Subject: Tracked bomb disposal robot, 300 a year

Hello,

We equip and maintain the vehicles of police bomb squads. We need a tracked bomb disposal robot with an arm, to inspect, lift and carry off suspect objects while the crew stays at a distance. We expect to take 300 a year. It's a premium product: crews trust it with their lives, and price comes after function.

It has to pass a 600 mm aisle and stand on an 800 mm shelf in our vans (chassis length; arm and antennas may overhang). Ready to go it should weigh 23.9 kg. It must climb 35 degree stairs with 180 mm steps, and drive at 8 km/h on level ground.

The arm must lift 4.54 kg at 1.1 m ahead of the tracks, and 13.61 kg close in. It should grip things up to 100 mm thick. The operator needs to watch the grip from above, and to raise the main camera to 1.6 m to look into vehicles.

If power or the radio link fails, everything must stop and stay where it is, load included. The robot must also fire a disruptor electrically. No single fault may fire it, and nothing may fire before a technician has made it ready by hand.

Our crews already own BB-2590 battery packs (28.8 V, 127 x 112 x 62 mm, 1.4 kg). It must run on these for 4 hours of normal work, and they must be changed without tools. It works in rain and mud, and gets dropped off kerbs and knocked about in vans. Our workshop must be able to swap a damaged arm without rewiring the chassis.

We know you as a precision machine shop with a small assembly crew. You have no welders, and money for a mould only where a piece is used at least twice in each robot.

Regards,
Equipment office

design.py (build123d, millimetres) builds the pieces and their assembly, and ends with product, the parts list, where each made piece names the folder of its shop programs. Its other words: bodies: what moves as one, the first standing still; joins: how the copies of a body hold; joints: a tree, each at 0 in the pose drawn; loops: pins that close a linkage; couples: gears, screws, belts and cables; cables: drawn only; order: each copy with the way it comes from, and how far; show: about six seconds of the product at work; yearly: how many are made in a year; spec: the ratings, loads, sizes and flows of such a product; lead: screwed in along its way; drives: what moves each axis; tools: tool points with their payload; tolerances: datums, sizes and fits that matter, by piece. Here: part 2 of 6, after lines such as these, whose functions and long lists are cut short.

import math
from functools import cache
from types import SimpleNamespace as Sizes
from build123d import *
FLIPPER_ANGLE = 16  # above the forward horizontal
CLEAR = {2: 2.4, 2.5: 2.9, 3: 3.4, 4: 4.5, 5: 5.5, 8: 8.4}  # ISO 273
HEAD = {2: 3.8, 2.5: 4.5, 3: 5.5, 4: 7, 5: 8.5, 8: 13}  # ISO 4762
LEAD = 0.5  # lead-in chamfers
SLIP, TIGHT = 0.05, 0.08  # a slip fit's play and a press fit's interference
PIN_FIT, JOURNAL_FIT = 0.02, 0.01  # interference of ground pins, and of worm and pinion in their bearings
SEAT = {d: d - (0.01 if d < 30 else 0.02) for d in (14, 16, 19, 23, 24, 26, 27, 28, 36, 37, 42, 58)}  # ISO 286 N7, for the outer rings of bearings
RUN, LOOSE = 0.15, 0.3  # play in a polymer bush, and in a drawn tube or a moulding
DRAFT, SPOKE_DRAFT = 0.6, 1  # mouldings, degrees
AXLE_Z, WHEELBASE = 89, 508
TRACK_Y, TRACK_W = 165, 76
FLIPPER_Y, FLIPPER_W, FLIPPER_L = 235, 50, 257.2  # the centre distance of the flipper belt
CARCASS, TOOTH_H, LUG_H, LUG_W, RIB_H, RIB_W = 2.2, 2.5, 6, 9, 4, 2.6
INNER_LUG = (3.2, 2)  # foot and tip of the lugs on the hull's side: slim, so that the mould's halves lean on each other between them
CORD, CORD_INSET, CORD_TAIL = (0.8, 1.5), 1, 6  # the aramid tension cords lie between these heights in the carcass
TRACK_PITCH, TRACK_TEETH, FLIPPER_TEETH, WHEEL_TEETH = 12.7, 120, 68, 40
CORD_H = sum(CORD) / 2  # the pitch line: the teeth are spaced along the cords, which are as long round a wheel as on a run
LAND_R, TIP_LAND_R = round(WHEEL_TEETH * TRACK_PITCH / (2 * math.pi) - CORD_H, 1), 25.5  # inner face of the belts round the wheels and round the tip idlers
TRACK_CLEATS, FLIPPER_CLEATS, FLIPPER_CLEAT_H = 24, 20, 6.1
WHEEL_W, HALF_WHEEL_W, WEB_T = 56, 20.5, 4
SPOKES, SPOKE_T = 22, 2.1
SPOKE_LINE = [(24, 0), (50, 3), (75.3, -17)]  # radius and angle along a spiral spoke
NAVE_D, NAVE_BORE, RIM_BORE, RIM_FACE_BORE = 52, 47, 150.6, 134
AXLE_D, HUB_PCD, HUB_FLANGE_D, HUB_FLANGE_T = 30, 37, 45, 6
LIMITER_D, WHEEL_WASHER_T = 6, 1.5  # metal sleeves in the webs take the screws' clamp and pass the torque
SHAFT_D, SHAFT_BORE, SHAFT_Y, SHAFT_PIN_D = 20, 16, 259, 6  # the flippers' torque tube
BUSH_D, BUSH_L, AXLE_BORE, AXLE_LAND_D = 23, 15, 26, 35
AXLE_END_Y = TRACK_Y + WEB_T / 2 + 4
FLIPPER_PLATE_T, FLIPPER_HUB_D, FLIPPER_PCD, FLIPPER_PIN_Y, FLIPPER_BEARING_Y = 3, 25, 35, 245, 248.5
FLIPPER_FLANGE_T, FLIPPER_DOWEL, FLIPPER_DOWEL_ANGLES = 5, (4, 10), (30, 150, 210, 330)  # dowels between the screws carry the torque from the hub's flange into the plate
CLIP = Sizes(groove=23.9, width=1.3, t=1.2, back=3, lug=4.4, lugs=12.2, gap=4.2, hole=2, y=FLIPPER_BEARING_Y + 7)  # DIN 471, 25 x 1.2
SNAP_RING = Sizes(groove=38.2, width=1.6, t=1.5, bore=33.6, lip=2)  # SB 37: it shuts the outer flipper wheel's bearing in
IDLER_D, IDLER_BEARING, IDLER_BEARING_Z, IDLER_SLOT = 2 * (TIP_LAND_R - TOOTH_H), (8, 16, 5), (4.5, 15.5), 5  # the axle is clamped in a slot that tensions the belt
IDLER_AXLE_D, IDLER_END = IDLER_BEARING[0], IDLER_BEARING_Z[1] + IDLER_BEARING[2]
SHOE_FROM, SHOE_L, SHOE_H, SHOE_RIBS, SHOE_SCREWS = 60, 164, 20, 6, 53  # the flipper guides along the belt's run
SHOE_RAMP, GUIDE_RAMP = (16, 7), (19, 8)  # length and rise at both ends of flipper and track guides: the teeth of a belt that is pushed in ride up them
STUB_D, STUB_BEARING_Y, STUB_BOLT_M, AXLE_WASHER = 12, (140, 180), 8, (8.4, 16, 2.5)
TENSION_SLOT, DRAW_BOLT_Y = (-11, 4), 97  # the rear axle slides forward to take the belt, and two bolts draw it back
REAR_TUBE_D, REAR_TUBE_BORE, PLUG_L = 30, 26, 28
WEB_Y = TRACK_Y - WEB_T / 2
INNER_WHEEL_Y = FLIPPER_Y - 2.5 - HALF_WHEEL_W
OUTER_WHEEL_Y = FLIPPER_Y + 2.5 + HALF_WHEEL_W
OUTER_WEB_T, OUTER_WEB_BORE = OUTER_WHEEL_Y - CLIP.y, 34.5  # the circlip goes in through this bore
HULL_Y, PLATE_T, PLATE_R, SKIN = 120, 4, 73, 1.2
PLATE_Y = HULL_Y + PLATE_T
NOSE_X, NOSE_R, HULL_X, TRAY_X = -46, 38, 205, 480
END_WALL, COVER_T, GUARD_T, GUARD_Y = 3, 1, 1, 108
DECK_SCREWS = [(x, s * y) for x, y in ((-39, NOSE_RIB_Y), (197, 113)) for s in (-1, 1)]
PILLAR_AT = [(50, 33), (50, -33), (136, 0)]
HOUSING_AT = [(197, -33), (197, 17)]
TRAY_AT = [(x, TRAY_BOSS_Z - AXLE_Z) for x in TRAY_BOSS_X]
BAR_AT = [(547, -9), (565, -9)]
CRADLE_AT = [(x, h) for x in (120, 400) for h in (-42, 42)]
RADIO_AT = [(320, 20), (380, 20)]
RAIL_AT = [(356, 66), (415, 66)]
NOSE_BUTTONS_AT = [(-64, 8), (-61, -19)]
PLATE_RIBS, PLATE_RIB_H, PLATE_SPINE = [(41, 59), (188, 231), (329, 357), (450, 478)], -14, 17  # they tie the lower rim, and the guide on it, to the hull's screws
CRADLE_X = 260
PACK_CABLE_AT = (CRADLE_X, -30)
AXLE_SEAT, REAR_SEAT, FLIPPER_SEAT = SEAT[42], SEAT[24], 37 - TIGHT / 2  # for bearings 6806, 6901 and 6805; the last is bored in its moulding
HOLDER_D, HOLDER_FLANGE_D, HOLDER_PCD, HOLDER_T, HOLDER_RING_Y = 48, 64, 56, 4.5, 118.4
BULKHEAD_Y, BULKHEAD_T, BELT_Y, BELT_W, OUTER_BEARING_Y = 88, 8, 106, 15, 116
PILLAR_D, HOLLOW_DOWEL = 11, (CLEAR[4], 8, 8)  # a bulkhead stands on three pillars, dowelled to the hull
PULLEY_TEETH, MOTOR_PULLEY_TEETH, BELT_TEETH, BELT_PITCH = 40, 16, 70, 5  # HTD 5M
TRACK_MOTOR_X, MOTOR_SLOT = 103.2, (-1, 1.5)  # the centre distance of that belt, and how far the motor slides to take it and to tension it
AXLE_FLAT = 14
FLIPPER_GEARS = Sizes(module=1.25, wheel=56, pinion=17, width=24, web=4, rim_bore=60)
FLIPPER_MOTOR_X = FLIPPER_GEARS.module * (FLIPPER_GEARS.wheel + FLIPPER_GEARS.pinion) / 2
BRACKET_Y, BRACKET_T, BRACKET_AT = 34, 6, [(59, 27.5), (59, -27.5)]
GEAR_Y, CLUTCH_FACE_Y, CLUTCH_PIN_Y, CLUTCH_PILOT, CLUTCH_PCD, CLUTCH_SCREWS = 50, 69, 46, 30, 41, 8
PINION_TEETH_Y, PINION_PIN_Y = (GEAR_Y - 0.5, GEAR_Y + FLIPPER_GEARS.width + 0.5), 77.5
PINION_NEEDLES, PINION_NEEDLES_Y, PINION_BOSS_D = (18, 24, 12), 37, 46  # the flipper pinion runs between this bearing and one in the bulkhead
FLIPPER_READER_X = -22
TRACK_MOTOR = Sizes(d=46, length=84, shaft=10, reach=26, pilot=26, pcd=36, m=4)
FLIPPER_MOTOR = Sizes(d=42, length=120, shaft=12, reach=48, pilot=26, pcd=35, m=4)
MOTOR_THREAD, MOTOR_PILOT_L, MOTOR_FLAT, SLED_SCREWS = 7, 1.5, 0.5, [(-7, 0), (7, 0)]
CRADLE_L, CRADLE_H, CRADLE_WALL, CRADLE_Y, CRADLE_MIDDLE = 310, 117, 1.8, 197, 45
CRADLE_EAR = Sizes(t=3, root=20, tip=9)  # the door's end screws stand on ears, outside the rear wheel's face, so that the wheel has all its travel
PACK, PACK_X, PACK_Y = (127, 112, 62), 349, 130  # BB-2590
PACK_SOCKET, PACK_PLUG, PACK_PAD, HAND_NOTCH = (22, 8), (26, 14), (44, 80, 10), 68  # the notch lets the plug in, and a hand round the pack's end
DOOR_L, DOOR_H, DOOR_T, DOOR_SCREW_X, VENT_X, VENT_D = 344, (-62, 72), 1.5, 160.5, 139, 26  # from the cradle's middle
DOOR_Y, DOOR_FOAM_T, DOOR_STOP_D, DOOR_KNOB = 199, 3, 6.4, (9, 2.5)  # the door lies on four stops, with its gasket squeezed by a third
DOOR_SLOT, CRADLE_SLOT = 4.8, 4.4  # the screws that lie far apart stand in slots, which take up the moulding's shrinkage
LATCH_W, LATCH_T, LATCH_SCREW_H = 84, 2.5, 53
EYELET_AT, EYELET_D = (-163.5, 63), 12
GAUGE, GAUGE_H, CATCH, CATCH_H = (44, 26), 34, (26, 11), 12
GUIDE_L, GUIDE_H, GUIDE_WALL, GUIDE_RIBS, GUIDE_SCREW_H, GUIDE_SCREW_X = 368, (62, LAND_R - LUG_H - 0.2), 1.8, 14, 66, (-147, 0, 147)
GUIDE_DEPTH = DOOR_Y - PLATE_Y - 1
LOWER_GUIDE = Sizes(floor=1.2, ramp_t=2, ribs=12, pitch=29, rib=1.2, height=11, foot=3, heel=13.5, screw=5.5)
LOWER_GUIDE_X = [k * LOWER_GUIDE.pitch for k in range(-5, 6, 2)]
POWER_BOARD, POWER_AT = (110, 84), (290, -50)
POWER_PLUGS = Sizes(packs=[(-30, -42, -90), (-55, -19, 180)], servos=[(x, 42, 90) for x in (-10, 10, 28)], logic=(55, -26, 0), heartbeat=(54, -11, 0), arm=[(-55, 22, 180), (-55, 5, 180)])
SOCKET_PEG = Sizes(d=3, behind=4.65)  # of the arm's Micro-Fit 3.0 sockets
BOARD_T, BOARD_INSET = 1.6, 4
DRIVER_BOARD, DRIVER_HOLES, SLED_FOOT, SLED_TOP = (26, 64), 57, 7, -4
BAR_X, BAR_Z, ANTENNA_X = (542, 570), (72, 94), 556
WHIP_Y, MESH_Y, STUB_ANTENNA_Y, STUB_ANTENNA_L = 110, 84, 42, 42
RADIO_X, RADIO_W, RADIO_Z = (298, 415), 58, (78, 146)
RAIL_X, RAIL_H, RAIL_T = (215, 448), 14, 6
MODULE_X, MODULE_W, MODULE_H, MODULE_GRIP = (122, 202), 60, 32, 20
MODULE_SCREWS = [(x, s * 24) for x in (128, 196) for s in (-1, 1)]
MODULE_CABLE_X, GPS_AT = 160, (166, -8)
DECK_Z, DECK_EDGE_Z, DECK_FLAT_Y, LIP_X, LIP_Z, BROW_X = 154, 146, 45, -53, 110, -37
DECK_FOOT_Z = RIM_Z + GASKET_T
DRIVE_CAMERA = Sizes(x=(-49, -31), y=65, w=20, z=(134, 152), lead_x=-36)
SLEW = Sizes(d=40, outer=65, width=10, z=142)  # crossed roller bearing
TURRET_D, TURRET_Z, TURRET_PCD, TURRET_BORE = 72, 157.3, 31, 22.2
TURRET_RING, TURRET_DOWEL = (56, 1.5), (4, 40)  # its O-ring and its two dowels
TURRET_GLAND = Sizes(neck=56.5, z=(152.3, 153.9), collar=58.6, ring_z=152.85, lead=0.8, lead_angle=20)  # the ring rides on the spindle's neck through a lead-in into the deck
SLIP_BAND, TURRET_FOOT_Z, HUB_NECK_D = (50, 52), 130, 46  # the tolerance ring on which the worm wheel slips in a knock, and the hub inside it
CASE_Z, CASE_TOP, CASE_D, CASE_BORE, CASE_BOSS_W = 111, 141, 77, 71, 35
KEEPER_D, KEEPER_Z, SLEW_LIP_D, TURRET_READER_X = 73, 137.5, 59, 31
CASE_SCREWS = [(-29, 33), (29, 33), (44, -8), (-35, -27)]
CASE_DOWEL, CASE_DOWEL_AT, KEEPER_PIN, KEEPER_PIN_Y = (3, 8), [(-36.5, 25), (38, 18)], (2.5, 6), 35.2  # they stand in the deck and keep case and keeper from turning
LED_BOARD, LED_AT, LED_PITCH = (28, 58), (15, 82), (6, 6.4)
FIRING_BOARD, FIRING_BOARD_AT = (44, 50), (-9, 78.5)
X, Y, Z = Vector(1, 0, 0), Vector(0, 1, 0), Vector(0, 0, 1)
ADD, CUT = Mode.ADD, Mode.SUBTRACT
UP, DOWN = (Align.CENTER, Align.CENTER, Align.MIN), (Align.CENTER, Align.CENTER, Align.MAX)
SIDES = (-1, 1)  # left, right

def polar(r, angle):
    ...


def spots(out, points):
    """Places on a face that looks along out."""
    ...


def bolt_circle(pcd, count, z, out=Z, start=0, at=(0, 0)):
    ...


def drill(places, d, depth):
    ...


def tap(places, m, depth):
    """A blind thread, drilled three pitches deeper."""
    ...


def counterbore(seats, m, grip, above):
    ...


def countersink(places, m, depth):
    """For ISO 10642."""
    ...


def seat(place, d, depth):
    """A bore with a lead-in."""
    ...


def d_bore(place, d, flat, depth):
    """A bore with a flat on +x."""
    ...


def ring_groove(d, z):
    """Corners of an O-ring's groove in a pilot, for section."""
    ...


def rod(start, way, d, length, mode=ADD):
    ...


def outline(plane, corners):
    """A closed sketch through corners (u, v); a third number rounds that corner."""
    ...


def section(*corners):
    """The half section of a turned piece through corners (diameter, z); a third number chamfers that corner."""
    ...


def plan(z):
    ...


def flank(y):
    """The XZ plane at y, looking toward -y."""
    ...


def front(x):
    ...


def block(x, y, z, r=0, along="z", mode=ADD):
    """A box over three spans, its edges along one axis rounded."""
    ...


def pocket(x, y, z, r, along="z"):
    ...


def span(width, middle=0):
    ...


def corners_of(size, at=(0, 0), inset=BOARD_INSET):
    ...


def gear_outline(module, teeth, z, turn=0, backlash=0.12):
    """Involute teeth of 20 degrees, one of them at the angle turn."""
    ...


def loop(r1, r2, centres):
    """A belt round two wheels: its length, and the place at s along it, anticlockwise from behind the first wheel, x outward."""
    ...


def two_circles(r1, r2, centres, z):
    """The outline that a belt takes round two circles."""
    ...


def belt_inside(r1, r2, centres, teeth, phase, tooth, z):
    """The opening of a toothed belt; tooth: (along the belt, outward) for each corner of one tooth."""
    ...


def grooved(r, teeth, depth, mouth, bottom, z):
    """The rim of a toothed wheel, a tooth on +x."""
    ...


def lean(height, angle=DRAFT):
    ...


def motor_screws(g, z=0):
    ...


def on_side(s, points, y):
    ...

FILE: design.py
def side_plate(s):
    """In the frame of its side: z outward, and y up on the left and down on the right."""
    face = lambda points: spots(Z, [(x, -s * h, PLATE_Y) for x, h in points])
    sunk_at = PILLAR_AT + HOUSING_AT + TRAY_AT + RADIO_AT * (s > 0)
    guides = [(CRADLE_X + x, GUIDE_SCREW_H) for x in GUIDE_SCREW_X]
    edge, r, (rib, after) = 60, 4.2, PLATE_RIBS[-1]
    ribs = [(x, h, r) for a, b in PLATE_RIBS[:-1] for x, h in ((a, -edge), (a, PLATE_RIB_H), (b, PLATE_RIB_H), (b, -edge))]
    tail = lambda t: [(WHEELBASE + 57, t * PLATE_SPINE, r), (WHEELBASE + 44, t * 44, 30), (WHEELBASE + 16, t * edge, 30)]
    bays = [[(-edge, -edge, edge - 1), *ribs, (rib, -edge, r), (rib, PLATE_RIB_H, r), (after, PLATE_RIB_H, r), (after, PLATE_SPINE, r), *tail(1), (-edge, edge, edge - 1)],
            [(after, -PLATE_SPINE - 6, r), (WHEELBASE + 54, -PLATE_SPINE - 6, r), *tail(-1)[1:], (after, -edge, r)]]
    with BuildPart() as plate:
        extrude(two_circles(PLATE_R, PLATE_R, WHEELBASE, HULL_Y), PLATE_T)
        with BuildSketch(plan(PLATE_Y)):  # lightening pockets
            for bay in bays:
                add(outline(Plane.XY, [(x, -s * h, corner) for x, h, corner in bay]))
            Circle(HOLDER_FLANGE_D / 2 + 1, mode=CUT)
            with Locations(*[(x, -s * h) for x, h in sunk_at + CRADLE_AT + [PACK_CABLE_AT]]):
                Circle(6.5, mode=CUT)
        extrude(amount=SKIN - PLATE_T, mode=CUT)
        seat(Pos(0, 0, PLATE_Y), HOLDER_D, PLATE_T)
        with BuildSketch(plan(HULL_Y)):
            with Locations((WHEELBASE + sum(TENSION_SLOT) / 2, 0)):
                SlotCenterToCenter(TENSION_SLOT[1] - TENSION_SLOT[0], STUB_D + 0.4)
        extrude(amount=PLATE_T, mode=CUT)
        countersink(face(sunk_at + BAR_AT), 4, PLATE_T)
        drill(face(guides + CRADLE_AT + NOSE_BUTTONS_AT + RAIL_AT * (s > 0)) + bolt_circle(HOLDER_PCD, 3, PLATE_Y), 3, PLATE_T)
        drill(face([(CRADLE_X + x, LOWER_GUIDE.screw - GUIDE_H[1]) for x in LOWER_GUIDE_X]), 4, PLATE_T)
        drill(face([PACK_CABLE_AT]), 8, PLATE_T)
    return plate.part


def make_left_side_plate():
    return side_plate(-1)


def make_right_side_plate():
    return side_plate(1)


def draw_holes(d, *sides):
    return spots(X, [(d / 2, 0, s * DRAW_BOLT_Y) for s in sides])


def make_rear_tube():
    with BuildPart() as tube:
        revolve(section((REAR_TUBE_BORE, 2 - HULL_Y), (REAR_TUBE_D, 2 - HULL_Y), (REAR_TUBE_D, HULL_Y - 2), (REAR_TUBE_BORE, HULL_Y - 2)), Axis.Z)
        drill(draw_holes(REAR_TUBE_D, *SIDES), CLEAR[4], 3)
    return tube.part


def make_tube_plug():
    with BuildPart() as plug:
        fit, end = REAR_TUBE_BORE - LOOSE, HULL_Y - PLUG_L
        revolve(section((0, end), (fit, end, 1), (fit, HULL_Y - 2), (REAR_TUBE_D, HULL_Y - 2), (REAR_TUBE_D, HULL_Y), (0, HULL_Y)), Axis.Z)
        tap([Pos(0, 0, HULL_Y)], STUB_BOLT_M, 14.5)
        drill(draw_holes(fit, 1), 4, fit)
    return plug.part


def draw_bolts():
    return spots(X, [(BAR_X[1], s * DRAW_BOLT_Y, AXLE_Z) for s in SIDES])


def antenna_sockets():
    return spots(Z, [(ANTENNA_X, y, BAR_Z[1]) for y in (-WHIP_Y, WHIP_Y, MESH_Y, STUB_ANTENNA_Y)])


def make_antenna_bar():
    with BuildPart() as bar:
        block(BAR_X, span(2 * HULL_Y), BAR_Z, 3, "y")
        for bay in ((-DRAW_BOLT_Y + 5, STUB_ANTENNA_Y - 7), (STUB_ANTENNA_Y + 7, MESH_Y - 8)):
            pocket((BAR_X[0] + 2.5, BAR_X[1] - 2.5), bay, (BAR_Z[0], BAR_Z[1] - 2), 5)
        drill(antenna_sockets()[:3], CLEAR[8], BAR_Z[1] - BAR_Z[0])
        drill(antenna_sockets()[3:], 8, BAR_Z[1] - BAR_Z[0])
        drill(draw_bolts(), CLEAR[4], BAR_X[1] - BAR_X[0])
        for s in SIDES:
            tap(on_side(s, BAR_AT, HULL_Y), 4, 9)
    return bar.part


def make_antenna(length, angle, stud):
    """A whip on a foot with an M8 stud. The bent ones are dropped through the bar, pointed, and locked by a nut from below."""
    foot = 12
    with BuildPart() as antenna:
        revolve(section((0, -stud), (8, -stud, 0.6), (8, 0), (15, 0), (15, foot, 1), (0, foot)), Axis.Z)
        with Locations(Pos(0, 0, foot - 4) * Rot(0, angle, 0)):
            Cylinder(6.4, min(length, 165), align=UP)
            Cylinder(5.2, length, align=UP)
    return antenna.part


def make_payload_socket():
    """M12 x 1, fitted from the front."""
    with BuildPart() as socket:
        revolve(section((0, -8), (12, -8), (12, 0), (18, 0), (18, 3), (14, 3), (14, 12), (10, 12), (10, 6), (0, 6)), Axis.Z)
    return socket.part


def radio_threads():
    return on_side(1, RADIO_AT, HULL_Y)


def make_radio():
    with BuildPart() as radio:
        block(RADIO_X, (HULL_Y - RADIO_W, HULL_Y), RADIO_Z, 4, "x")
        with Locations(*[(x, HULL_Y - RADIO_W, sum(RADIO_Z) / 2) for x in range(RADIO_X[0] + 12, RADIO_X[1] - 8, 10)]):
            Box(4, 4, 52, mode=CUT)
        drill(radio_threads(), 4, 9)
    return radio.part


def make_payload_rail():
    with BuildPart() as rail:
        block(RAIL_X, (HULL_Y - RAIL_T, HULL_Y), span(RAIL_H, AXLE_Z + RAIL_AT[0][1]), 3, "y")
        pocket((RAIL_X[0] + 10, RAIL_AT[0][0] - 15), (HULL_Y - RAIL_T, HULL_Y), span(6, AXLE_Z + RAIL_AT[0][1]), 2.9, "y")
        drill(on_side(1, RAIL_AT, HULL_Y), CLEAR[3], RAIL_T)
    return rail.part


def make_thumb_screw(m, length, knob, height, neck):
    with BuildPart() as screw:
        revolve(section((0, -length), (m, -length, 0.4), (m, 0), (2 * m, 0), (2 * m, neck), (knob, neck), (knob, neck + height, 1), (0, neck + height)), Axis.Z)
        drill(bolt_circle(1.15 * knob, 6, neck + height), 0.3 * knob, height)
    return screw.part


def make_electronics(size, height, holes):
    """A boxed module on a base plate."""
    with BuildPart() as module:
        block(span(size[0]), span(size[1]), (0, BOARD_T), 2)
        block(span(size[0] - 2), span(size[1] - 16), (BOARD_T, height), 2)
        drill(spots(Z, [(x, y, BOARD_T) for x, y in holes]), 3.2, BOARD_T)
    return module.part


def bare_board(size, holes, d):
    with BuildPart() as board:
        block(span(size[0]), span(size[1]), (0, BOARD_T))
        if holes:
            drill(spots(Z, [(x, y, BOARD_T) for x, y in holes]), d, BOARD_T)
    return board.part


def make_power_board():
    with BuildPart() as board:
        add(bare_board(POWER_BOARD, corners_of(POWER_BOARD), 3.2))
        drill(spots(Z, [(x + SOCKET_PEG.behind, y, BOARD_T) for x, y, way in POWER_PLUGS.arm]), SOCKET_PEG.d, BOARD_T)
    return board.part


def make_driver_board():
    return bare_board(DRIVER_BOARD, [(0, s * DRIVER_HOLES / 2) for s in SIDES], 2.7)


def make_firing_board():
    return bare_board(FIRING_BOARD, [], 0)


def make_lamp_board():
    return bare_board(LED_BOARD, [], 0)


# ================================================================ track and flipper drives, in the frame of a side
def make_bearing_holder():
    fit, top = HOLDER_D - SLIP, PLATE_Y + HOLDER_T
    with BuildPart() as holder:
        revolve(section((AXLE_SEAT, OUTER_BEARING_Y, LEAD), (fit, OUTER_BEARING_Y, LEAD), *ring_groove(fit, HOLDER_RING_Y), (fit, PLATE_Y), (HOLDER_FLANGE_D, PLATE_Y),
                        (HOLDER_FLANGE_D, top, LEAD), (42, top, LEAD), (42, PLATE_Y), (39, PLATE_Y), (39, OUTER_BEARING_Y + 7), (AXLE_SEAT, OUTER_BEARING_Y + 7)), Axis.Z)
        drill(bolt_circle(HOLDER_PCD, 3, top), CLEAR[3], HOLDER_T)
    return holder.part


def make_bulkhead():
    """The track motor stands in slots: on the bench, with a mandrel for the axle, it is drawn back until the belt pulls 2 x 150 N, and its screws are tightened."""
    top, wall, pinion, g = BULKHEAD_Y + BULKHEAD_T, HULL_Y - END_WALL, Pos(FLIPPER_MOTOR_X, 0, BULKHEAD_Y) * Rot(180, 0, 0), TRACK_MOTOR
    half = [(-26, 26, 24), (24, 26, 6), (44, 39.5, 5), (56, 39.5, 5), (70, 31, 10), (122, 23, 12), (143, 7, 5)]
    ends, travel, middle = spots(Z, [(x, y, wall) for x, y in PILLAR_AT]), MOTOR_SLOT[1] - MOTOR_SLOT[0], TRACK_MOTOR_X + sum(MOTOR_SLOT) / 2
    with BuildPart() as bulkhead:
        extrude(outline(plan(BULKHEAD_Y), half + [(x, -y, r) for x, y, r in half[::-1]]), BULKHEAD_T)
        with Locations(*ends):
            Cylinder(PILLAR_D / 2, wall - top, align=DOWN)
        pocket((61, 78), span(40), (BULKHEAD_Y, top), 6.5)
        seat(Pos(0, 0, top), AXLE_SEAT, 7)
        drill([Pos(0, 0, top)], 39, BULKHEAD_T)
        seat(pinion, REAR_SEAT, 6)
        drill([pinion], 21, BULKHEAD_T)
        with BuildSketch(plan(top)):
            with Locations((middle, 0)):
                SlotCenterToCenter(travel, g.pilot + 0.1)
                SlotCenterToCenter(travel + g.pcd, CLEAR[g.m])
                with GridLocations(0, g.pcd, 1, 2):
                    SlotCenterToCenter(travel, CLEAR[g.m])
        extrude(amount=-BULKHEAD_T, mode=CUT)
        with BuildSketch(plan(top)):
            with Locations((middle, 0)):
                SlotCenterToCenter(travel + g.pcd, HEAD[g.m] + 0.5)
                with GridLocations(0, g.pcd, 1, 2):
                    SlotCenterToCenter(travel, HEAD[g.m] + 0.5)
        extrude(amount=-4.2, mode=CUT)
        drill(ends, HOLLOW_DOWEL[1] - PIN_FIT, HOLLOW_DOWEL[2] - END_WALL)
        drill(ends, HOLLOW_DOWEL[1] - 0.25, HOLLOW_DOWEL[2] - END_WALL + 1.5)  # room for the reamer's lead
        tap(ends, 4, 15)
        drill(spots(Z, [(x, y, top) for x, y in BRACKET_AT]), 5, BULKHEAD_T)
    return bulkhead.part


def pitch_r(teeth):
    return teeth * BELT_PITCH / (2 * math.pi)


def make_pulley(teeth, bore, flat, hub):
    r = pitch_r(teeth) - 0.6
    with BuildPart() as pulley:
        extrude(grooved(r, teeth, 2.2, 3.6, 2.4, -8), 16)
        for s in SIDES:
            rod((0, 0, 8 * s), s * Z, 2 * r + 5, 1)
            if hub:
                rod((0, 0, 9 * s), s * Z, hub, 1)
        d_bore(Pos(0, 0, 10), bore, flat, 20)
    return pulley.part


def make_drive_belt():
    r1, r2 = pitch_r(PULLEY_TEETH), pitch_r(MOTOR_PULLEY_TEETH)
    with BuildPart() as belt:
        extrude(two_circles(r1 + 1.2, r2 + 1.2, TRACK_MOTOR_X, -BELT_W / 2), BELT_W)
        extrude(belt_inside(r1, r2, TRACK_MOTOR_X, BELT_TEETH, 0.5, [(-1.6, -0.57), (-0.9, -2.4), (0.9, -2.4), (1.6, -0.57)], -BELT_W / 2), BELT_W, mode=CUT)
    return belt.part


def hub_screws(z):
    return bolt_circle(HUB_PCD, 4, z, start=45)

def make_front_axle():
    start, shoulder, flange, end = BULKHEAD_Y, OUTER_BEARING_Y + 7, WEB_Y - HUB_FLANGE_T, AXLE_END_Y
    with BuildPart() as axle:
        revolve(section((BUSH_D, start, LEAD), (AXLE_D, start, LEAD), (AXLE_D, shoulder), (AXLE_LAND_D, shoulder, LEAD), (AXLE_LAND_D, PLATE_Y + 7), (AXLE_D, PLATE_Y + 9.5),
                        (AXLE_D, flange), (HUB_FLANGE_D, flange, LEAD), (HUB_FLANGE_D, WEB_Y, LEAD), (AXLE_D - SLIP, WEB_Y), (AXLE_D - SLIP, end, LEAD), (AXLE_BORE, end, LEAD),
                        (AXLE_BORE, start + 30), (BUSH_D, start + 30)), Axis.Z)
        block((AXLE_FLAT, AXLE_D), span(AXLE_D), (start, OUTER_BEARING_Y), mode=CUT)
        drill(hub_screws(WEB_Y), 4, HUB_FLANGE_T)
    return axle.part


def make_drive_sleeve():
    start, end = WEB_Y + WEB_T, INNER_WHEEL_Y + WEB_T
    with BuildPart() as sleeve:
        revolve(section((AXLE_D, start, LEAD), (HUB_FLANGE_D, start), (HUB_FLANGE_D, start + 7), (28, start + 7), (28, INNER_WHEEL_Y - 5), (HUB_FLANGE_D, INNER_WHEEL_Y - 5),
                        (HUB_FLANGE_D, INNER_WHEEL_Y), (AXLE_D - SLIP, INNER_WHEEL_Y), (AXLE_D - SLIP, end, LEAD), (BUSH_D, end, LEAD), (BUSH_D, start + 4.5), (AXLE_D, start + 4.5)), Axis.Z)
        drill(hub_screws(INNER_WHEEL_Y), CLEAR[4], INNER_WHEEL_Y - start)
    return sleeve.part


def make_stub_axle():
    """One bolt from outside clamps the bearings, their spacer, this sleeve and the side plate to the rear tube."""
    inner, end, bore = STUB_BEARING_Y[0], STUB_BEARING_Y[1] + 5.5, STUB_BOLT_M + 0.2
    with BuildPart() as stub:
        revolve(section((bore, HULL_Y + 0.5), (STUB_D, HULL_Y + 0.5, 0.3), (STUB_D, PLATE_Y), (26, PLATE_Y), (26, PLATE_Y + 4, LEAD), (15, PLATE_Y + 4), (15, inner),
                        (STUB_D, inner), (STUB_D, end, 0.3), (bore, end)), Axis.Z)
    return stub.part


def make_wheel_washer():
    with BuildPart() as washer:
        with BuildSketch():
            Circle(HUB_FLANGE_D / 2)
            Circle((AXLE_D + LOOSE) / 2, mode=CUT)
        extrude(amount=WHEEL_WASHER_T)
        limiter_notches(CLEAR[4], WHEEL_WASHER_T, WHEEL_WASHER_T)
    return washer.part


def limiter_notches(d, z, depth):
    """Four slots from a wheel's bore out to its screws."""
    with BuildSketch(plan(z)) as slots:
        with PolarLocations(HUB_PCD / 2 - 3, 4, 45):
            SlotCenterToCenter(6, d)
    extrude(slots.sketch, -depth, mode=CUT)


def make_rear_hub():
    start, end, flange, fit = STUB_BEARING_Y[0], STUB_BEARING_Y[1] + 6, WEB_Y - HUB_FLANGE_T, AXLE_D - SLIP
    with BuildPart() as hub:
        revolve(section((REAR_SEAT, start, LEAD), (fit, start), (fit, flange), (HUB_FLANGE_D, flange), (HUB_FLANGE_D, WEB_Y), (fit, WEB_Y), (fit, end, LEAD), (REAR_SEAT, end, LEAD),
                        (REAR_SEAT, end - 6.3), (21, end - 6.3), (21, start + 6), (REAR_SEAT, start + 6)), Axis.Z)
        drill(hub_screws(WEB_Y), 4, HUB_FLANGE_T)
    return hub.part


def make_flipper_shaft():
    with BuildPart() as shaft:
        revolve(section((SHAFT_BORE, -SHAFT_Y), (SHAFT_D, -SHAFT_Y, 0.3), (SHAFT_D, SHAFT_Y, 0.3), (SHAFT_BORE, SHAFT_Y)), Axis.Z)
        drill(spots(Y, [(0, SHAFT_D, z) for z in (-FLIPPER_PIN_Y, CLUTCH_PIN_Y, FLIPPER_PIN_Y)]), SHAFT_PIN_D - PIN_FIT, 2 * SHAFT_D)
    return shaft.part


def make_motor_bracket():
    top, boss = BRACKET_Y + BRACKET_T, PINION_NEEDLES_Y + PINION_NEEDLES[2]
    half = [(-28, 16, 8), (14, 16, 6), (52, 35, 5), (65, 35, 5), (71, 14, 8)]
    face = Pos(FLIPPER_MOTOR_X, 0, BRACKET_Y)
    with BuildPart() as bracket:
        extrude(outline(plan(BRACKET_Y), half + [(x, -y, r) for x, y, r in half[::-1]]), BRACKET_T)
        rod((FLIPPER_MOTOR_X, 0, top), Z, PINION_BOSS_D, boss - top)
        seat(Pos(0, 0, top), BUSH_D, BRACKET_T)
        seat(Pos(FLIPPER_MOTOR_X, 0, boss), SEAT[PINION_NEEDLES[1]], PINION_NEEDLES[2])
        rod(face.position, Z, PINION_NEEDLES[0] + 3, BRACKET_T, CUT)
        rod(face.position, Z, FLIPPER_MOTOR.pilot + 0.1, MOTOR_PILOT_L + 0.2, CUT)
        counterbore([face * p for p in motor_screws(FLIPPER_MOTOR, BRACKET_T - 1.5)], FLIPPER_MOTOR.m, BRACKET_T - 1.5, boss - top + 1.5)
        drill(spots(Z, [(x, y, top) for x, y in BRACKET_AT]), CLEAR[5], BRACKET_T)
        drill(spots(Z, [(FLIPPER_READER_X, 0, top)]), 2, BRACKET_T)
    return bracket.part


def make_bracket_spacer():
    length = BULKHEAD_Y - BRACKET_Y - BRACKET_T
    with BuildPart() as spacer:
        revolve(section((CLEAR[5], 0), (11, 0, 0.3), (11, length, 0.3), (CLEAR[5], length)), Axis.Z)
    return spacer.part


def clutch_screws(z):
    return bolt_circle(CLUTCH_PCD, CLUTCH_SCREWS, z, -Z, 45)


def make_clutch():
    """Its hub, linings and flange are drawn as one"""
    face = CLUTCH_FACE_Y
    with BuildPart() as clutch:
        revolve(section((SHAFT_D + 0.05, CLUTCH_PIN_Y - 5), (CLUTCH_PILOT - SLIP, CLUTCH_PIN_Y - 5, LEAD), (CLUTCH_PILOT - SLIP, face), (50, face), (50, face + 10), (46, face + 10), (46, face + 13),
                        (36, face + 13), (36, face + 17), (SHAFT_D + 0.05, face + 17)), Axis.Z)
        drill(clutch_screws(face), 4, 9)
        rod((0, -CLUTCH_PILOT, CLUTCH_PIN_Y), Y, SHAFT_PIN_D, 2 * CLUTCH_PILOT, CUT)
    return clutch.part


def make_flipper_gear(stock=0):
    """Its web is screwed to the clutch, and its rim reaches over the clutch's flange. stock: left in the bore for grinding."""
    g, end = FLIPPER_GEARS, GEAR_Y + FLIPPER_GEARS.width
    with BuildPart() as gear:
        extrude(gear_outline(g.module, g.wheel, GEAR_Y), g.width)
        drill([Pos(0, 0, end)], CLUTCH_PILOT - stock, g.width)
        for face, web in ((GEAR_Y, CLUTCH_FACE_Y - g.web), (end, CLUTCH_FACE_Y)):  # blunt corners, for the quench
            revolve(section((0, face), (g.rim_bore, face), (g.rim_bore, web, 1), (0, web)), Axis.Z, mode=CUT)
        drill(clutch_screws(GEAR_Y), CLEAR[4], g.width)
    return gear.part


def make_flipper_pinion(stock=0):
    """It runs in two bearings of its own, so that the gearmotor's shaft carries torque only. stock: left on the journals for grinding."""
    g, d, tail, start, end = FLIPPER_GEARS, PINION_NEEDLES[0], STUB_D + JOURNAL_FIT + stock, PINION_NEEDLES_Y - 0.5, BULKHEAD_Y + 6
    near, far = PINION_TEETH_Y
    with BuildPart() as pinion:
        revolve(section((0, start), (d + stock, start, LEAD), (d + stock, near), (d, near), (d, BULKHEAD_Y - 2), (15, BULKHEAD_Y - 2), (15, BULKHEAD_Y), (tail, BULKHEAD_Y),
                        (tail, end, LEAD), (0, end)), Axis.Z)
        extrude(gear_outline(g.module, g.pinion, near), far - near)
        drill(spots(-Z, [(0, 0, start)]), FLIPPER_MOTOR.shaft, FLIPPER_MOTOR.reach - 1.5)
        rod((-10, 0, PINION_PIN_Y), X, 4 - PIN_FIT, 20, CUT)
    return pinion.part


# ================================================================ wheels, belts and guides
def spoke_window(z):
    """The opening between two spokes, z from the parting."""
    t, inner, outer = SPOKE_T / 2 - lean(z, SPOKE_DRAFT), NAVE_D / 2 - lean(z), RIM_BORE / 2 + lean(z)
    (r0, a0), middle, (r2, a2) = SPOKE_LINE
    line, step = [(inner, a0, 1.1), (*middle, 1), (outer, a2, 1.9)], 360 / SPOKES  # the last number: how slanted the spoke stands there
    lower = [polar(r, a + math.degrees(t * slant / r)) for r, a, slant in line]
    upper = [polar(r, a + step - math.degrees(t * slant / r)) for r, a, slant in line]
    with BuildSketch(plan(z)) as window:
        with BuildLine():
            ThreePointArc(*lower)
            ThreePointArc(lower[2], polar(outer, a2 + step / 2), upper[2])
            ThreePointArc(*upper[::-1])
            ThreePointArc(upper[0], polar(inner, a0 + step / 2), lower[0])
        make_face()
        fillet(window.vertices(), 0.6)
    return window.sketch


def wheel_rim(z):
    return grooved(LAND_R - 0.05 - lean(z), WHEEL_TEETH, 2.7, 7.6 + 2 * lean(z), 6 + 2 * lean(z), z)


def spoked_half(width, web):
    """Toothed rim, spokes and nave from the parting at z = 0 down to -width, with a web across the nave."""
    with BuildPart() as window:
        loft([spoke_window(0), spoke_window(-width)], ruled=True)
    with BuildPart() as half:
        loft([wheel_rim(0), wheel_rim(-width)], ruled=True)
        with PolarLocations(0, SPOKES):
            add(window.part, mode=CUT)
        revolve(section((0, -web), (NAVE_BORE - 0.5, -web), (NAVE_BORE - 0.5 + 2 * lean(width - web), -width), (0, -width)), Axis.Z, mode=CUT)
    return half.part


def make_main_wheel():
    with BuildPart() as wheel:
        add(spoked_half(WHEEL_W / 2, WEB_T / 2))
        mirror(about=Plane.XY)
        drill([Pos(0, 0, WEB_T / 2)], AXLE_D + LOOSE, WEB_T)
        limiter_notches(LIMITER_D, WEB_T / 2, WEB_T)
    return wheel.part


def flipper_wheel(web):
    with BuildPart() as wheel:
        add(spoked_half(HALF_WHEEL_W, web))
        revolve(section((RIM_FACE_BORE, 0), (2 * LAND_R, 0), (2 * LAND_R, -2.2), (RIM_FACE_BORE, -2.2)), Axis.Z)
    return wheel.part


def make_inner_flipper_wheel():
    with BuildPart() as wheel:
        add(flipper_wheel(WEB_T))
        drill([Pos(0, 0, 0)], AXLE_D + LOOSE, WEB_T)
        limiter_notches(LIMITER_D, 0, WEB_T)
    return wheel.part


def bearing_nave(stock=0):
    """The outer flipper wheel's bearing lies in it, between the web and a snap ring. stock: left in the moulding, for boring the seat and cutting the groove."""
    web, ring, bore = OUTER_WEB_T, FLIPPER_BEARING_Y - OUTER_WHEEL_Y, FLIPPER_SEAT - stock
    end = ring - SNAP_RING.width - SNAP_RING.lip
    groove = [(bore, end, LEAD), (bore, ring - SNAP_RING.width), (SNAP_RING.groove, ring - SNAP_RING.width), (SNAP_RING.groove, ring), (bore, ring)]
    with BuildPart() as nave:
        revolve(section((bore, -web), (43, -web), (43 - 2 * lean(end + web), end), *([(bore + 2 * lean(end + web), end)] if stock else groove)), Axis.Z)
    return nave.part


def make_outer_flipper_wheel(stock=0):
    with BuildPart() as wheel:
        add(flipper_wheel(OUTER_WEB_T))
        add(bearing_nave(stock))
        drill([Pos(0, 0, 0)], OUTER_WEB_BORE, OUTER_WEB_T)
    return wheel.part


def make_tip_idler():
    """Its web lies at z = 0 and it opens toward the outside. A sealed bearing is bonded into each end of its hub."""
    d, h, bore, hub = IDLER_D - 0.1, HALF_WHEEL_W, IDLER_BEARING[1] + RUN, 21
    near, far, end = IDLER_BEARING_Z[0] + IDLER_BEARING[2] - 2.5, IDLER_BEARING_Z[1] - 2.5, IDLER_END - 2.5
    with BuildPart() as idler:
        revolve(section((bore + 2 * lean(near), 0), (d, 0), (d - 2 * lean(h), h), (d - 5, h), (d - 5 - 2 * lean(h), 2.5), (hub, 2.5), (hub - 2 * lean(h), end),
                        (bore + 2 * lean(end - far), end), (bore, far), (14.4 + 2 * lean(far - near), far), (14.4, near), (bore, near)), Axis.Z)
        drill(bolt_circle(31, 6, 2.5), 8, 2.5)
    return idler.part


def make_idler_axle():
    """A little short, so that its screws clamp bearings, spacers and collars to the plate."""
    half = IDLER_END - 0.3
    with BuildPart() as axle:
        revolve(section((0, -half), (IDLER_AXLE_D, -half, 0.3), (IDLER_AXLE_D, half, 0.3), (0, half)), Axis.Z)
        for s in SIDES:
            tap(spots(s * Z, [(0, 0, s * half)]), 5, 10)
    return axle.part


def make_idler_collar():
    start, end, bore = FLIPPER_PLATE_T / 2, IDLER_BEARING_Z[0], IDLER_AXLE_D + 0.1
    with BuildPart() as collar:
        revolve(section((bore, start), (15, start), (15, end - 0.8), (10.5, end - 0.8), (10.5, end), (bore, end)), Axis.Z)
    return collar.part


def cleat(base, top, height):
    """A crowned cleat standing on the carcass, along x."""
    with BuildPart() as part:
        loft([outline(front(CARCASS + x), [(s * u / 2, t * v / 2) for s, t in ((-1, -1), (1, -1), (1, 1), (-1, 1))]) for x, (u, v) in ((-0.5, base), (height, top))], ruled=True)
    return part.part


def belt_tooth(height):
    return [(-3, 0), (-3 + 0.25 * height, -height), (3 - 0.25 * height, -height), (3, 0)]


def belt_opening(r1, r2, centres, teeth, phase, z):
    """The toothed inner face of a track whose lands lie on r1 and r2."""
    return belt_inside(r1 + CORD_H, r2 + CORD_H, centres, teeth, phase, [(u, h - CORD_H) for u, h in belt_tooth(TOOTH_H)], z)


def lug_places(phase):
    """On the main belt's cord line, one for each tooth, x outward."""
    length, place = loop(LAND_R + CORD_H, LAND_R + CORD_H, WHEELBASE)
    return [place((k + phase) * length / TRACK_TEETH) for k in range(TRACK_TEETH)]


def lug_row(phase, z, lug):
    """The guide lugs along one edge of the main belt; lug: (along the belt, outward) for each corner."""
    with BuildSketch(plan(z)) as row:
        with Locations(*lug_places(phase)):
            add(outline(Plane.XY, [((h or 0.3) - CORD_H, u) for u, h in lug]))
    return row.sketch


def cords(tip, centres, width):
    """One layer of aramid cord, wound round and round, that the rubber is moulded over; its two ends run out at the edges."""
    band = lambda z: two_circles(LAND_R + CORD[1], tip + CORD[1], centres, z) - two_circles(LAND_R + CORD[0], tip + CORD[0], centres, z)
    with BuildPart() as layer:
        extrude(band(-width / 2), width)
        for s in SIDES:
            with BuildPart(mode=CUT):
                block((-2 * LAND_R, centres + 2 * LAND_R), span(4 * LAND_R), (s * width / 2, s * (width / 2 - CORD_INSET)))
                block(span(CORD_TAIL, centres / 2), (0, 2 * LAND_R), span(width), mode=CUT)
    return layer.part


def make_main_cords():
    return cords(LAND_R, WHEELBASE, TRACK_W)


def make_flipper_cords():
    return cords(TIP_LAND_R, FLIPPER_L, FLIPPER_W)


def make_main_belt():
    length, place = loop(LAND_R, LAND_R, WHEELBASE)
    foot, tip = INNER_LUG
    inner_lug = [(-foot / 2, 0), (-tip / 2, -LUG_H), (tip / 2, -LUG_H), (foot / 2, 0)]
    with BuildPart() as belt:
        extrude(two_circles(LAND_R + CARCASS, LAND_R + CARCASS, WHEELBASE, -TRACK_W / 2), TRACK_W)
        extrude(belt_opening(LAND_R, LAND_R, WHEELBASE, TRACK_TEETH, 0.5, -TRACK_W / 2), TRACK_W, mode=CUT)
        extrude(two_circles(LAND_R + 0.2, LAND_R + 0.2, WHEELBASE, -TRACK_W / 2), LUG_W, mode=CUT)
        extrude(lug_row(0, -TRACK_W / 2, inner_lug), LUG_W, Z)  # they stand between the teeth
        extrude(lug_row(0.5, TRACK_W / 2 - LUG_W, belt_tooth(LUG_H)), LUG_W, Z)
        with Locations(*[place((k + 0.15) * length / TRACK_CLEATS) for k in range(TRACK_CLEATS)]):
            add(cleat((17, TRACK_W - 0.4), (3.5, 42), AXLE_Z - LAND_R - CARCASS))
        add(make_main_cords(), mode=CUT)
    return belt.part


FLIPPER_PHASE = ((FLIPPER_ANGLE - 180) * WHEEL_TEETH / 360 + 0.5) % 1


def make_flipper_belt():
    length, place = loop(LAND_R, TIP_LAND_R, FLIPPER_L)
    inset = lambda h, z: two_circles(LAND_R - h, TIP_LAND_R - h, FLIPPER_L, z)
    with BuildPart() as belt:
        extrude(inset(-CARCASS, -FLIPPER_W / 2), FLIPPER_W)
        extrude(belt_opening(LAND_R + 0.05, TIP_LAND_R + 0.05, FLIPPER_L, FLIPPER_TEETH, FLIPPER_PHASE, -FLIPPER_W / 2), FLIPPER_W, mode=CUT)
        for z in (-FLIPPER_W / 2, FLIPPER_W / 2 - 5):  # no teeth over the wheels' faces
            extrude(inset(-0.2, z), 5, mode=CUT)
        extrude(inset(-1, -RIB_W / 2) - inset(RIB_H, -RIB_W / 2), RIB_W)
        with Locations(*[place((k + 0.5) * length / FLIPPER_CLEATS) for k in range(FLIPPER_CLEATS)]):
            add(cleat((11, FLIPPER_W - 0.4), (3, 32), FLIPPER_CLEAT_H))
        add(make_flipper_cords(), mode=CUT)
    return belt.part


def shoe_places():
    """The middle of each flipper guide at the tips of the belt's teeth: x along the run, y toward the belt."""
    slope = math.degrees(math.asin((LAND_R - TIP_LAND_R) / FLIPPER_L))
    return [Rot(0, 0, -s * slope) * Pos(SHOE_FROM + SHOE_L / 2, s * (LAND_R - TOOTH_H - 0.2), 0) * Rot(0, 0, 90 - 90 * s) for s in SIDES]


def shoe_screws(z, out=Z):
    return spots(out, [(*tuple((p * Pos(s * SHOE_SCREWS, -0.62 * SHOE_H, 0)).position)[:2], z) for p in shoe_places() for s in SIDES])


def flipper_dowels(z, out=Z):
    return spots(out, [(*polar(FLIPPER_PCD / 2, a), z) for a in FLIPPER_DOWEL_ANGLES])


def make_flipper_plate():
    slope = math.degrees(math.asin((LAND_R - TIP_LAND_R) / FLIPPER_L))
    edge = [tuple((Rot(0, 0, -slope) * Pos(s, LAND_R - RIB_H - 1, 0)).position)[:2] for s in (SHOE_FROM, SHOE_FROM + SHOE_L + 6)]
    half = [(-25, 22, 20), (*edge[0], 10), (*edge[1], 5), (FLIPPER_L + 12, 9, 6)]
    t = FLIPPER_PLATE_T
    with BuildPart() as plate:
        extrude(outline(plan(-t / 2), half + [(x, -y, r) for x, y, r in half[::-1]]), t)
        drill([Pos(0, 0, t / 2)], FLIPPER_HUB_D + 0.2, t)
        drill(bolt_circle(FLIPPER_PCD, 6, t / 2), CLEAR[4], t)
        drill(flipper_dowels(t / 2), FLIPPER_DOWEL[0] - PIN_FIT, t)
        with BuildSketch(plan(-t / 2)):
            with Locations((FLIPPER_L, 0)):
                SlotCenterToCenter(IDLER_SLOT, IDLER_AXLE_D + 0.2)
        extrude(amount=t, mode=CUT)
        drill([Pos(98, 0, t / 2)], 6, t)  # for a tow line
        drill(shoe_screws(t / 2), CLEAR[3], t)
    return plate.part


def make_flipper_hub():
    start, face, bore = INNER_WHEEL_Y + WEB_T + 0.3, FLIPPER_Y + FLIPPER_PLATE_T / 2, SHAFT_D + SLIP
    back = face + FLIPPER_FLANGE_T
    with BuildPart() as hub:
        revolve(section((bore, start, LEAD), (FLIPPER_HUB_D, start, LEAD), (FLIPPER_HUB_D, face), (44, face), (44, back), (28, back), (28, FLIPPER_BEARING_Y),
                        (FLIPPER_HUB_D, FLIPPER_BEARING_Y), (FLIPPER_HUB_D, CLIP.y), (CLIP.groove, CLIP.y), (CLIP.groove, CLIP.y + CLIP.width), (FLIPPER_HUB_D, CLIP.y + CLIP.width),
                        (FLIPPER_HUB_D, SHAFT_Y + 1, LEAD), (bore, SHAFT_Y + 1)), Axis.Z)
        drill(bolt_circle(FLIPPER_PCD, 6, back), 4, FLIPPER_FLANGE_T)
        drill(flipper_dowels(back), FLIPPER_DOWEL[0] - PIN_FIT, FLIPPER_FLANGE_T)
        rod((0, -15, FLIPPER_PIN_Y), Y, SHAFT_PIN_D - PIN_FIT, 30, CUT)
    return hub.part


def guide(length, height, depth, ramp, ribs, rib_tip, holes):
    """A ribbed shoe on a back wall, with a ramp at each end: the belt runs on y = 0 and the back lies on z = 0."""
    wall, d, (run, rise) = GUIDE_WALL, lean(depth), ramp
    root, knee = max(wall, 0.9 + 2 * d), length / 2 - run
    track = lambda end, under: [(x, -under - max(0, abs(x) - knee) * rise / run) for x in (-end, -knee, knee, end)]
    with BuildPart() as part:
        extrude(outline(Plane.XY, track(length / 2, 0) + [(length / 2, -height), (-length / 2, -height)]), wall)
        loft([outline(plan(z), track(length / 2 - e, e) + track(length / 2 - e, root - e)[::-1]) for z, e in ((wall, 0), (depth, d))], ruled=True)
        with BuildPart(mode=Mode.PRIVATE) as rib:
            loft([outline(plan(z), [(-t, -h), (t, -h), (t, -1.2), (-t, -1.2)]) for z, t, h in ((wall, 0.4 + d, height), (depth, 0.4, rib_tip))], ruled=True)
        with GridLocations((2 * knee - 3) / (ribs - 1), 1, ribs, 1):
            add(rib.part)
        drill(spots(Z, [(x, y, wall) for x, y in holes]), CLEAR[3], wall)
    return part.part


def make_flipper_guide():
    return guide(SHOE_L, SHOE_H, 19, SHOE_RAMP, SHOE_RIBS, 5, [(s * SHOE_SCREWS, -0.62 * SHOE_H) for s in SIDES])


def make_track_guide():
    """Under the belt's upper run."""
    height = GUIDE_H[1] - GUIDE_H[0]
    return guide(GUIDE_L, height, GUIDE_DEPTH, GUIDE_RAMP, GUIDE_RIBS, height - 1, [(x, GUIDE_SCREW_H - GUIDE_H[1]) for x in GUIDE_SCREW_X])


def lower_guide_screws():
    return spots(Z, [(x, -LOWER_GUIDE.screw, LOWER_GUIDE.foot) for x in LOWER_GUIDE_X])


def make_lower_track_guide():
    """It carries the robot on a stair's nose or a stone. Every second bay is screwed on, and the heel of its foot bears on the side plate."""
    g, (run, rise) = LOWER_GUIDE, GUIDE_RAMP
    knee, last = GUIDE_L / 2 - run, ((g.ribs - 1) * g.pitch + g.rib) / 2
    half = [(knee, 0), (knee + run, -rise), (knee + run, -rise - g.ramp_t), (knee, -g.ramp_t), (last, -g.ramp_t), (last, -g.height)]
    with BuildPart() as part:
        extrude(outline(Plane.XY, half + [(-x, y) for x, y in half[::-1]]), GUIDE_DEPTH)
        block(span(2 * last), (-g.heel, 0), (0, g.foot))
        for k in range(1, g.ribs):
            pocket(span(g.pitch - g.rib, (k - g.ribs / 2) * g.pitch), (-g.heel, -g.floor), (g.foot, GUIDE_DEPTH + 5), 3.2, "y")
        drill(lower_guide_screws(), CLEAR[4], g.foot)
    return part.part


# ================================================================ battery cradles, about their middle
CRADLE_BAYS = [(CRADLE_WALL - CRADLE_L / 2, -CRADLE_MIDDLE / 2 - 2.6), span(CRADLE_MIDDLE), (CRADLE_MIDDLE / 2 + 2.6, CRADLE_L / 2 - CRADLE_WALL)]
CRADLE_BOSSES = [(s * DOOR_SCREW_X, 0) for s in SIDES] + [(0, s * LATCH_SCREW_H) for s in SIDES]


def drafted(x, y, z, mode=ADD):
    """A box that widens toward the open side."""
    grow = lean(z[1] - z[0])
    loft([outline(plan(h), [(x[0] - e, y[0] - e), (x[1] + e, y[0] - e), (x[1] + e, y[1] + e), (x[0] - e, y[1] + e)]) for h, e in zip(z, (0, grow))], ruled=True, mode=mode)


def screw_slots(points, length, z, depth):
    """For M3 screws, along x; their sealing washers cover them."""
    with BuildSketch(plan(z)) as slots:
        with Locations(*points):
            SlotOverall(length, CLEAR[3])
    extrude(slots.sketch, -depth, mode=CUT)


def at_bosses(sections, mode):
    """A rib or groove at each screw of the latch plate; sections: height, half width, and reach away from the wall and toward it."""
    with BuildPart(mode=Mode.PRIVATE) as rib:
        loft([outline(plan(z), [(-back, -w), (reach, -w), (reach, w), (-back, w)]) for z, w, back, reach in sections], ruled=True)
    with Locations(*[Location((x, y, 0), (0, 0, math.degrees(math.atan2(y, x)))) for x, y in CRADLE_BOSSES[2:]]):
        add(rib.part, mode=mode)


def boss_grooves():
    at_bosses([(PLATE_Y, 3.1, 2.8, 8), (CRADLE_Y - 8, 2.4, 2.1, 8)], CUT)


def door_screws(z):
    return spots(Z, [(x, y, z) for x, y in CRADLE_BOSSES])


def make_cradle():
    floor = PLATE_Y + CRADLE_WALL
    with BuildPart() as cradle:
        drafted(span(CRADLE_L), span(CRADLE_H), (PLATE_Y, CRADLE_Y))
        for bay in CRADLE_BAYS:
            drafted(bay, span(CRADLE_H - 2 * CRADLE_WALL), (floor, CRADLE_Y), CUT)
        at_bosses([(floor, 4.6, 4.3, 4.6), (CRADLE_Y, 3.8, 3.5, 5.4)], ADD)
        boss_grooves()
        with Locations(*[(s * (PACK_X - CRADLE_X), t * 28, floor) for s in SIDES for t in SIDES]):  # the pack rests on these
            Box(110, 1.4, PACK_Y - floor, align=UP)
        for s in SIDES:
            half = [(s * CRADLE_L / 2, CRADLE_EAR.root / 2), (s * (DOOR_SCREW_X + CRADLE_EAR.tip / 2), CRADLE_EAR.tip / 2, 3)]
            extrude(outline(plan(CRADLE_Y - CRADLE_EAR.t), half + [(c[0], -c[1], *c[2:]) for c in half[::-1]]), CRADLE_EAR.t)
        drafted(span(CRADLE_MIDDLE + 8), span(HAND_NOTCH), (PACK_Y + 12, CRADLE_Y), CUT)
        with Locations(*door_screws(CRADLE_Y)):
            Cylinder(DOOR_STOP_D / 2, DOOR_Y - CRADLE_Y, align=UP)
        drill(door_screws(DOOR_Y), 4, 7)
        screw_slots([(x - CRADLE_X, h) for x, h in CRADLE_AT], CRADLE_SLOT, floor, CRADLE_WALL)
        drill([Pos(0, PACK_CABLE_AT[1], floor)], 8, CRADLE_WALL)
    return cradle.part


def panel_cut_outs(height, more):
    pocket(span(GAUGE[0] + more), span(GAUGE[1] + more, GAUGE_H), (0, height), 3)
    pocket(span(CATCH[0] + more), span(CATCH[1] + more, CATCH_H), (0, height), 2)


def make_door():
    """One sheet closes the whole cradle; the latch plate covers its middle."""
    with BuildPart() as door:
        block(span(DOOR_L), DOOR_H, (0, DOOR_T), 2)
        drill([Pos(s * VENT_X, sum(DOOR_H) / 2, DOOR_T) for s in SIDES], VENT_D, DOOR_T)
        screw_slots(CRADLE_BOSSES[:2], DOOR_SLOT, DOOR_T, DOOR_T)
        drill(door_screws(DOOR_T)[2:], CLEAR[3], DOOR_T)
        drill([Pos(*EYELET_AT, DOOR_T)], EYELET_D, DOOR_T)
        panel_cut_outs(DOOR_T, 0.6)
    return door.part


def make_door_gasket():
    with BuildPart() as gasket:
        block(span(CRADLE_L + 4), span(CRADLE_H + 4), (0, DOOR_FOAM_T), 2)
        pocket(span(CRADLE_L - 4.6), span(2 * LATCH_SCREW_H + DOOR_STOP_D + 0.4), (0, DOOR_FOAM_T), 1)
    return gasket.part


def make_door_screw():
    """Knurled and captive, on a sealing washer; turned by the fingers or a coin, and not locked."""
    (d, h), length = DOOR_KNOB, 6
    with BuildPart() as screw:
        revolve(section((0, -length), (3, -length, 0.4), (3, 0), (d, 0), (d, h, 0.5), (0, h)), Axis.Z)
        block(span(d), span(1.6), (h - 1.2, h), mode=CUT)
    return screw.part


def make_vent():
    with BuildPart() as vent:
        revolve(section((0, -3), (VENT_D - LOOSE, -3), (VENT_D - LOOSE, 0), (31, 0), (30, 1), (0, 1)), Axis.Z)
    return vent.part


def make_latch_plate():
    with BuildPart() as plate:
        block(span(LATCH_W), DOOR_H, (0, LATCH_T), 2)
        pocket(span(52), (-46, 3), (LATCH_T - 0.5, LATCH_T), 4)
        for s in SIDES:
            pocket(span(5, s * (LATCH_W / 2 - 5)), (-42, 52), (LATCH_T - 1, LATCH_T), 2.4)
        panel_cut_outs(LATCH_T, -0.06)
        drill(door_screws(LATCH_T)[2:], DOOR_KNOB[0] + 1, LATCH_T)
    return plate.part


def make_snap_in(size, r):
    """The charge gauge and the main switch: a bezel on a body that fills its cut-out."""
    with BuildPart() as unit:
        block(span(size[0]), span(size[1]), (-16, 0), r)
        block(span(size[0] + 2), span(size[1] + 2), (0, 1), r)
        pocket(span(size[0] - 6), span(size[1] - 6), (0.4, 1), 1)
    return unit.part


def make_pack():
    with BuildPart() as pack:
        block(span(PACK[0]), span(PACK[1]), (0, PACK[2]), 5, "x")
        drill(spots(-X, [(-PACK[0] / 2, 0, PACK[2] / 2)]), *PACK_SOCKET)
    return pack.part

def make_plug(nose, body):
    """Keyed, and held by its sealing ring. A pack's plug is pushed on before the pack slides in, which can then go in only with that end forward."""
    (d, depth), (grip, length) = nose, body
    with BuildPart() as plug:
        revolve(section((0, -depth), (d + 0.04, -depth, LEAD), (d + 0.04, 0), (grip, 0), (grip, length, 2), (0, length)), Axis.Z)
    return plug.part


# ================================================================ arm base and turret
def deck_facets(s):
    """Three points on each slanted face of one half."""
    brow, lip = (BROW_X, DECK_Z), (LIP_X, DECK_FOOT_Z + 1)
    return [[(0, s * DECK_FLAT_Y, DECK_Z), (100, s * DECK_FLAT_Y, DECK_Z), (0, s * HULL_Y, DECK_EDGE_Z)],
            [(lip[0], s * 35, lip[1]), (brow[0], s * 35, brow[1]), (LIP_X, s * HULL_Y, lip[1] - 4)],
            [(BROW_X + 2, s * DECK_FLAT_Y, DECK_Z), (NOSE_X + 2, s * HULL_Y, 135), (-8, s * HULL_Y, DECK_EDGE_Z)]]


def deck_seats():
    return spots(Z, [(x, y, DECK_FOOT_Z + 4) for x, y in DECK_SCREWS])


def make_arm_base():
    c, half, under = DRIVE_CAMERA, HULL_Y - 0.3, DECK_FOOT_Z
    with BuildPart() as base:
        extrude(outline(flank(half), [(LIP_X, LIP_Z), (NOSE_X - 1.5, LIP_Z), (NOSE_X - 1.5, under), (HULL_X, under), (HULL_X, DECK_Z), (BROW_X, DECK_Z), (LIP_X, under + 1)]), 2 * half)
        for a, b, d in deck_facets(-1) + deck_facets(1):
            normal = (Vector(b) - Vector(a)).cross(Vector(d) - Vector(a))
            split(bisect_by=Plane(a, z_dir=normal * math.copysign(1, normal.Z)), keep=Keep.BOTTOM)
        # Pockets underneath follow the top in steps
        pocket((-33, 188), span(228), (under, 135), 6)
        pocket((-14, 188), span(228), (under, CASE_TOP), 6)
        pocket((-42, 52), (-62, 44), (under, CASE_TOP), 6)
        pocket((52, 203), span(208), (under, SLEW.z), 6)
        pocket((52, 188), span(228), (under, 144.5), 6)
        for s in SIDES:
            pocket((0, 70), (s * 45, s * 114), (under, 144.5), 6)
            pocket((-6, 201), (s * 45, s * 82), (under, 148), 6)
            pocket((70, 188), (s * 45, s * 100), (under, 146), 6)
            pocket((70, 201), (s * 45, s * 62), (under, 150), 6)
            pocket((100, 150), (s * 30, s * 55), (under, 151), 6)
        pocket((52, 118), span(110), (under, 151), 6)
        pocket((100, 201), span(36), (under, 151), 6)
        pocket((MODULE_X[0] + 12, MODULE_X[1] - 12), span(110), (under, 151), 6)
        seat(Pos(0, 0, CASE_TOP) * Rot(180, 0, 0), SLEW.outer, SLEW.z + SLEW.width - CASE_TOP)
        drill([Pos(0, 0, DECK_Z)], SLEW_LIP_D, 3)
        with Locations((0, 0, DECK_Z)):
            Cone(SLEW_LIP_D / 2, SLEW_LIP_D / 2 + lean(TURRET_GLAND.lead, TURRET_GLAND.lead_angle), TURRET_GLAND.lead, align=DOWN, mode=CUT)
        tap(spots(-Z, [(x, y, CASE_TOP) for x, y in CASE_SCREWS]), 4, 6.5)
        for (d, length), points in ((CASE_DOWEL, CASE_DOWEL_AT), (KEEPER_PIN, [(0, KEEPER_PIN_Y)])):
            drill(spots(-Z, [(x, y, CASE_TOP) for x, y in points]), d - PIN_FIT, length / 2)
            drill(spots(-Z, [(x, y, CASE_TOP) for x, y in points]), d - 0.25, length / 2 + 1.5)  # room for the reamer's lead
        counterbore(deck_seats(), 5, 4, 25)
        tap(spots(Z, [(x, y, DECK_Z) for x, y in MODULE_SCREWS]), 3, 6)
        drill([Pos(MODULE_CABLE_X, 0, DECK_Z)], 8, 12)
        pocket((LIP_X - 5, c.x[1]), span(c.w, c.y), (c.z[0] + 2, DECK_Z), 3)
        drill([Pos(c.lead_x, c.y, c.z[0] + 2)], 5, 8)
    return base.part


def make_drive_camera():
    c = DRIVE_CAMERA
    with BuildPart() as camera:
        extrude(outline(flank(c.w / 2 - 0.1), [(c.x[0], 0), (c.x[1] - 0.1, 0), (c.x[1] - 0.1, c.z[1] - c.z[0]), (c.x[0] + 9, c.z[1] - c.z[0])]), c.w - 0.2)
        fillet(camera.edges().filter_by(Axis.Z), 3)
    return camera.part


def module_seats():
    return spots(Z, [(x, y, DECK_Z + MODULE_GRIP) for x, y in MODULE_SCREWS])


def make_deck_module():
    top = DECK_Z + MODULE_H
    with BuildPart() as module:
        block(MODULE_X, span(MODULE_W), (DECK_Z, top), 3)
        pocket((MODULE_X[0] + 11, MODULE_X[1] - 11), span(MODULE_W - 4), (DECK_Z, top - 2), 4)
        pocket((MODULE_X[0] + 2, MODULE_X[1] - 2), span(MODULE_W - 22), (DECK_Z, top - 2), 4)
        counterbore(module_seats(), 3, MODULE_GRIP, MODULE_H - MODULE_GRIP)
        drill([Pos(MODULE_CABLE_X, 0, top)], 8, 2)
    return module.part


def make_gps_antenna():
    with BuildPart() as antenna:
        block(span(50), span(50), (0, 5), 4)
        block(span(60), span(62), (5, 12), 4)
        chamfer(antenna.edges().group_by(Axis.Z)[-1], 1.5)
    return antenna.part


def turret_screws(z, out=-Z):
    return bolt_circle(TURRET_PCD, 4, z, out, 45)


def turret_dowels(z, out=-Z):
    return bolt_circle(TURRET_PCD, 2, z, out)


def make_turret_spindle():
    g, foot, shoulder = TURRET_GLAND, TURRET_FOOT_Z + 0.2, SLEW.z + SLEW.width
    with BuildPart() as spindle:
        revolve(section((TURRET_BORE, foot, LEAD), (SLEW.d, foot, LEAD), (SLEW.d, shoulder), (47, shoulder), (47, g.z[0]), (g.neck, g.z[0], 0.2), (g.neck, g.z[1]), (g.collar, g.z[1]),
                        (g.collar, DECK_Z + 0.4), (TURRET_D, DECK_Z + 0.4), (TURRET_D, TURRET_Z, 1), (25 - SLIP, TURRET_Z), (25 - SLIP, TURRET_Z + 2, 0.3), (TURRET_BORE, TURRET_Z + 2)), Axis.Z)
        drill(turret_screws(foot), CLEAR[4], TURRET_Z - foot)
        drill(turret_dowels(foot), TURRET_DOWEL[0] - PIN_FIT, TURRET_Z - foot)
    return spindle.part
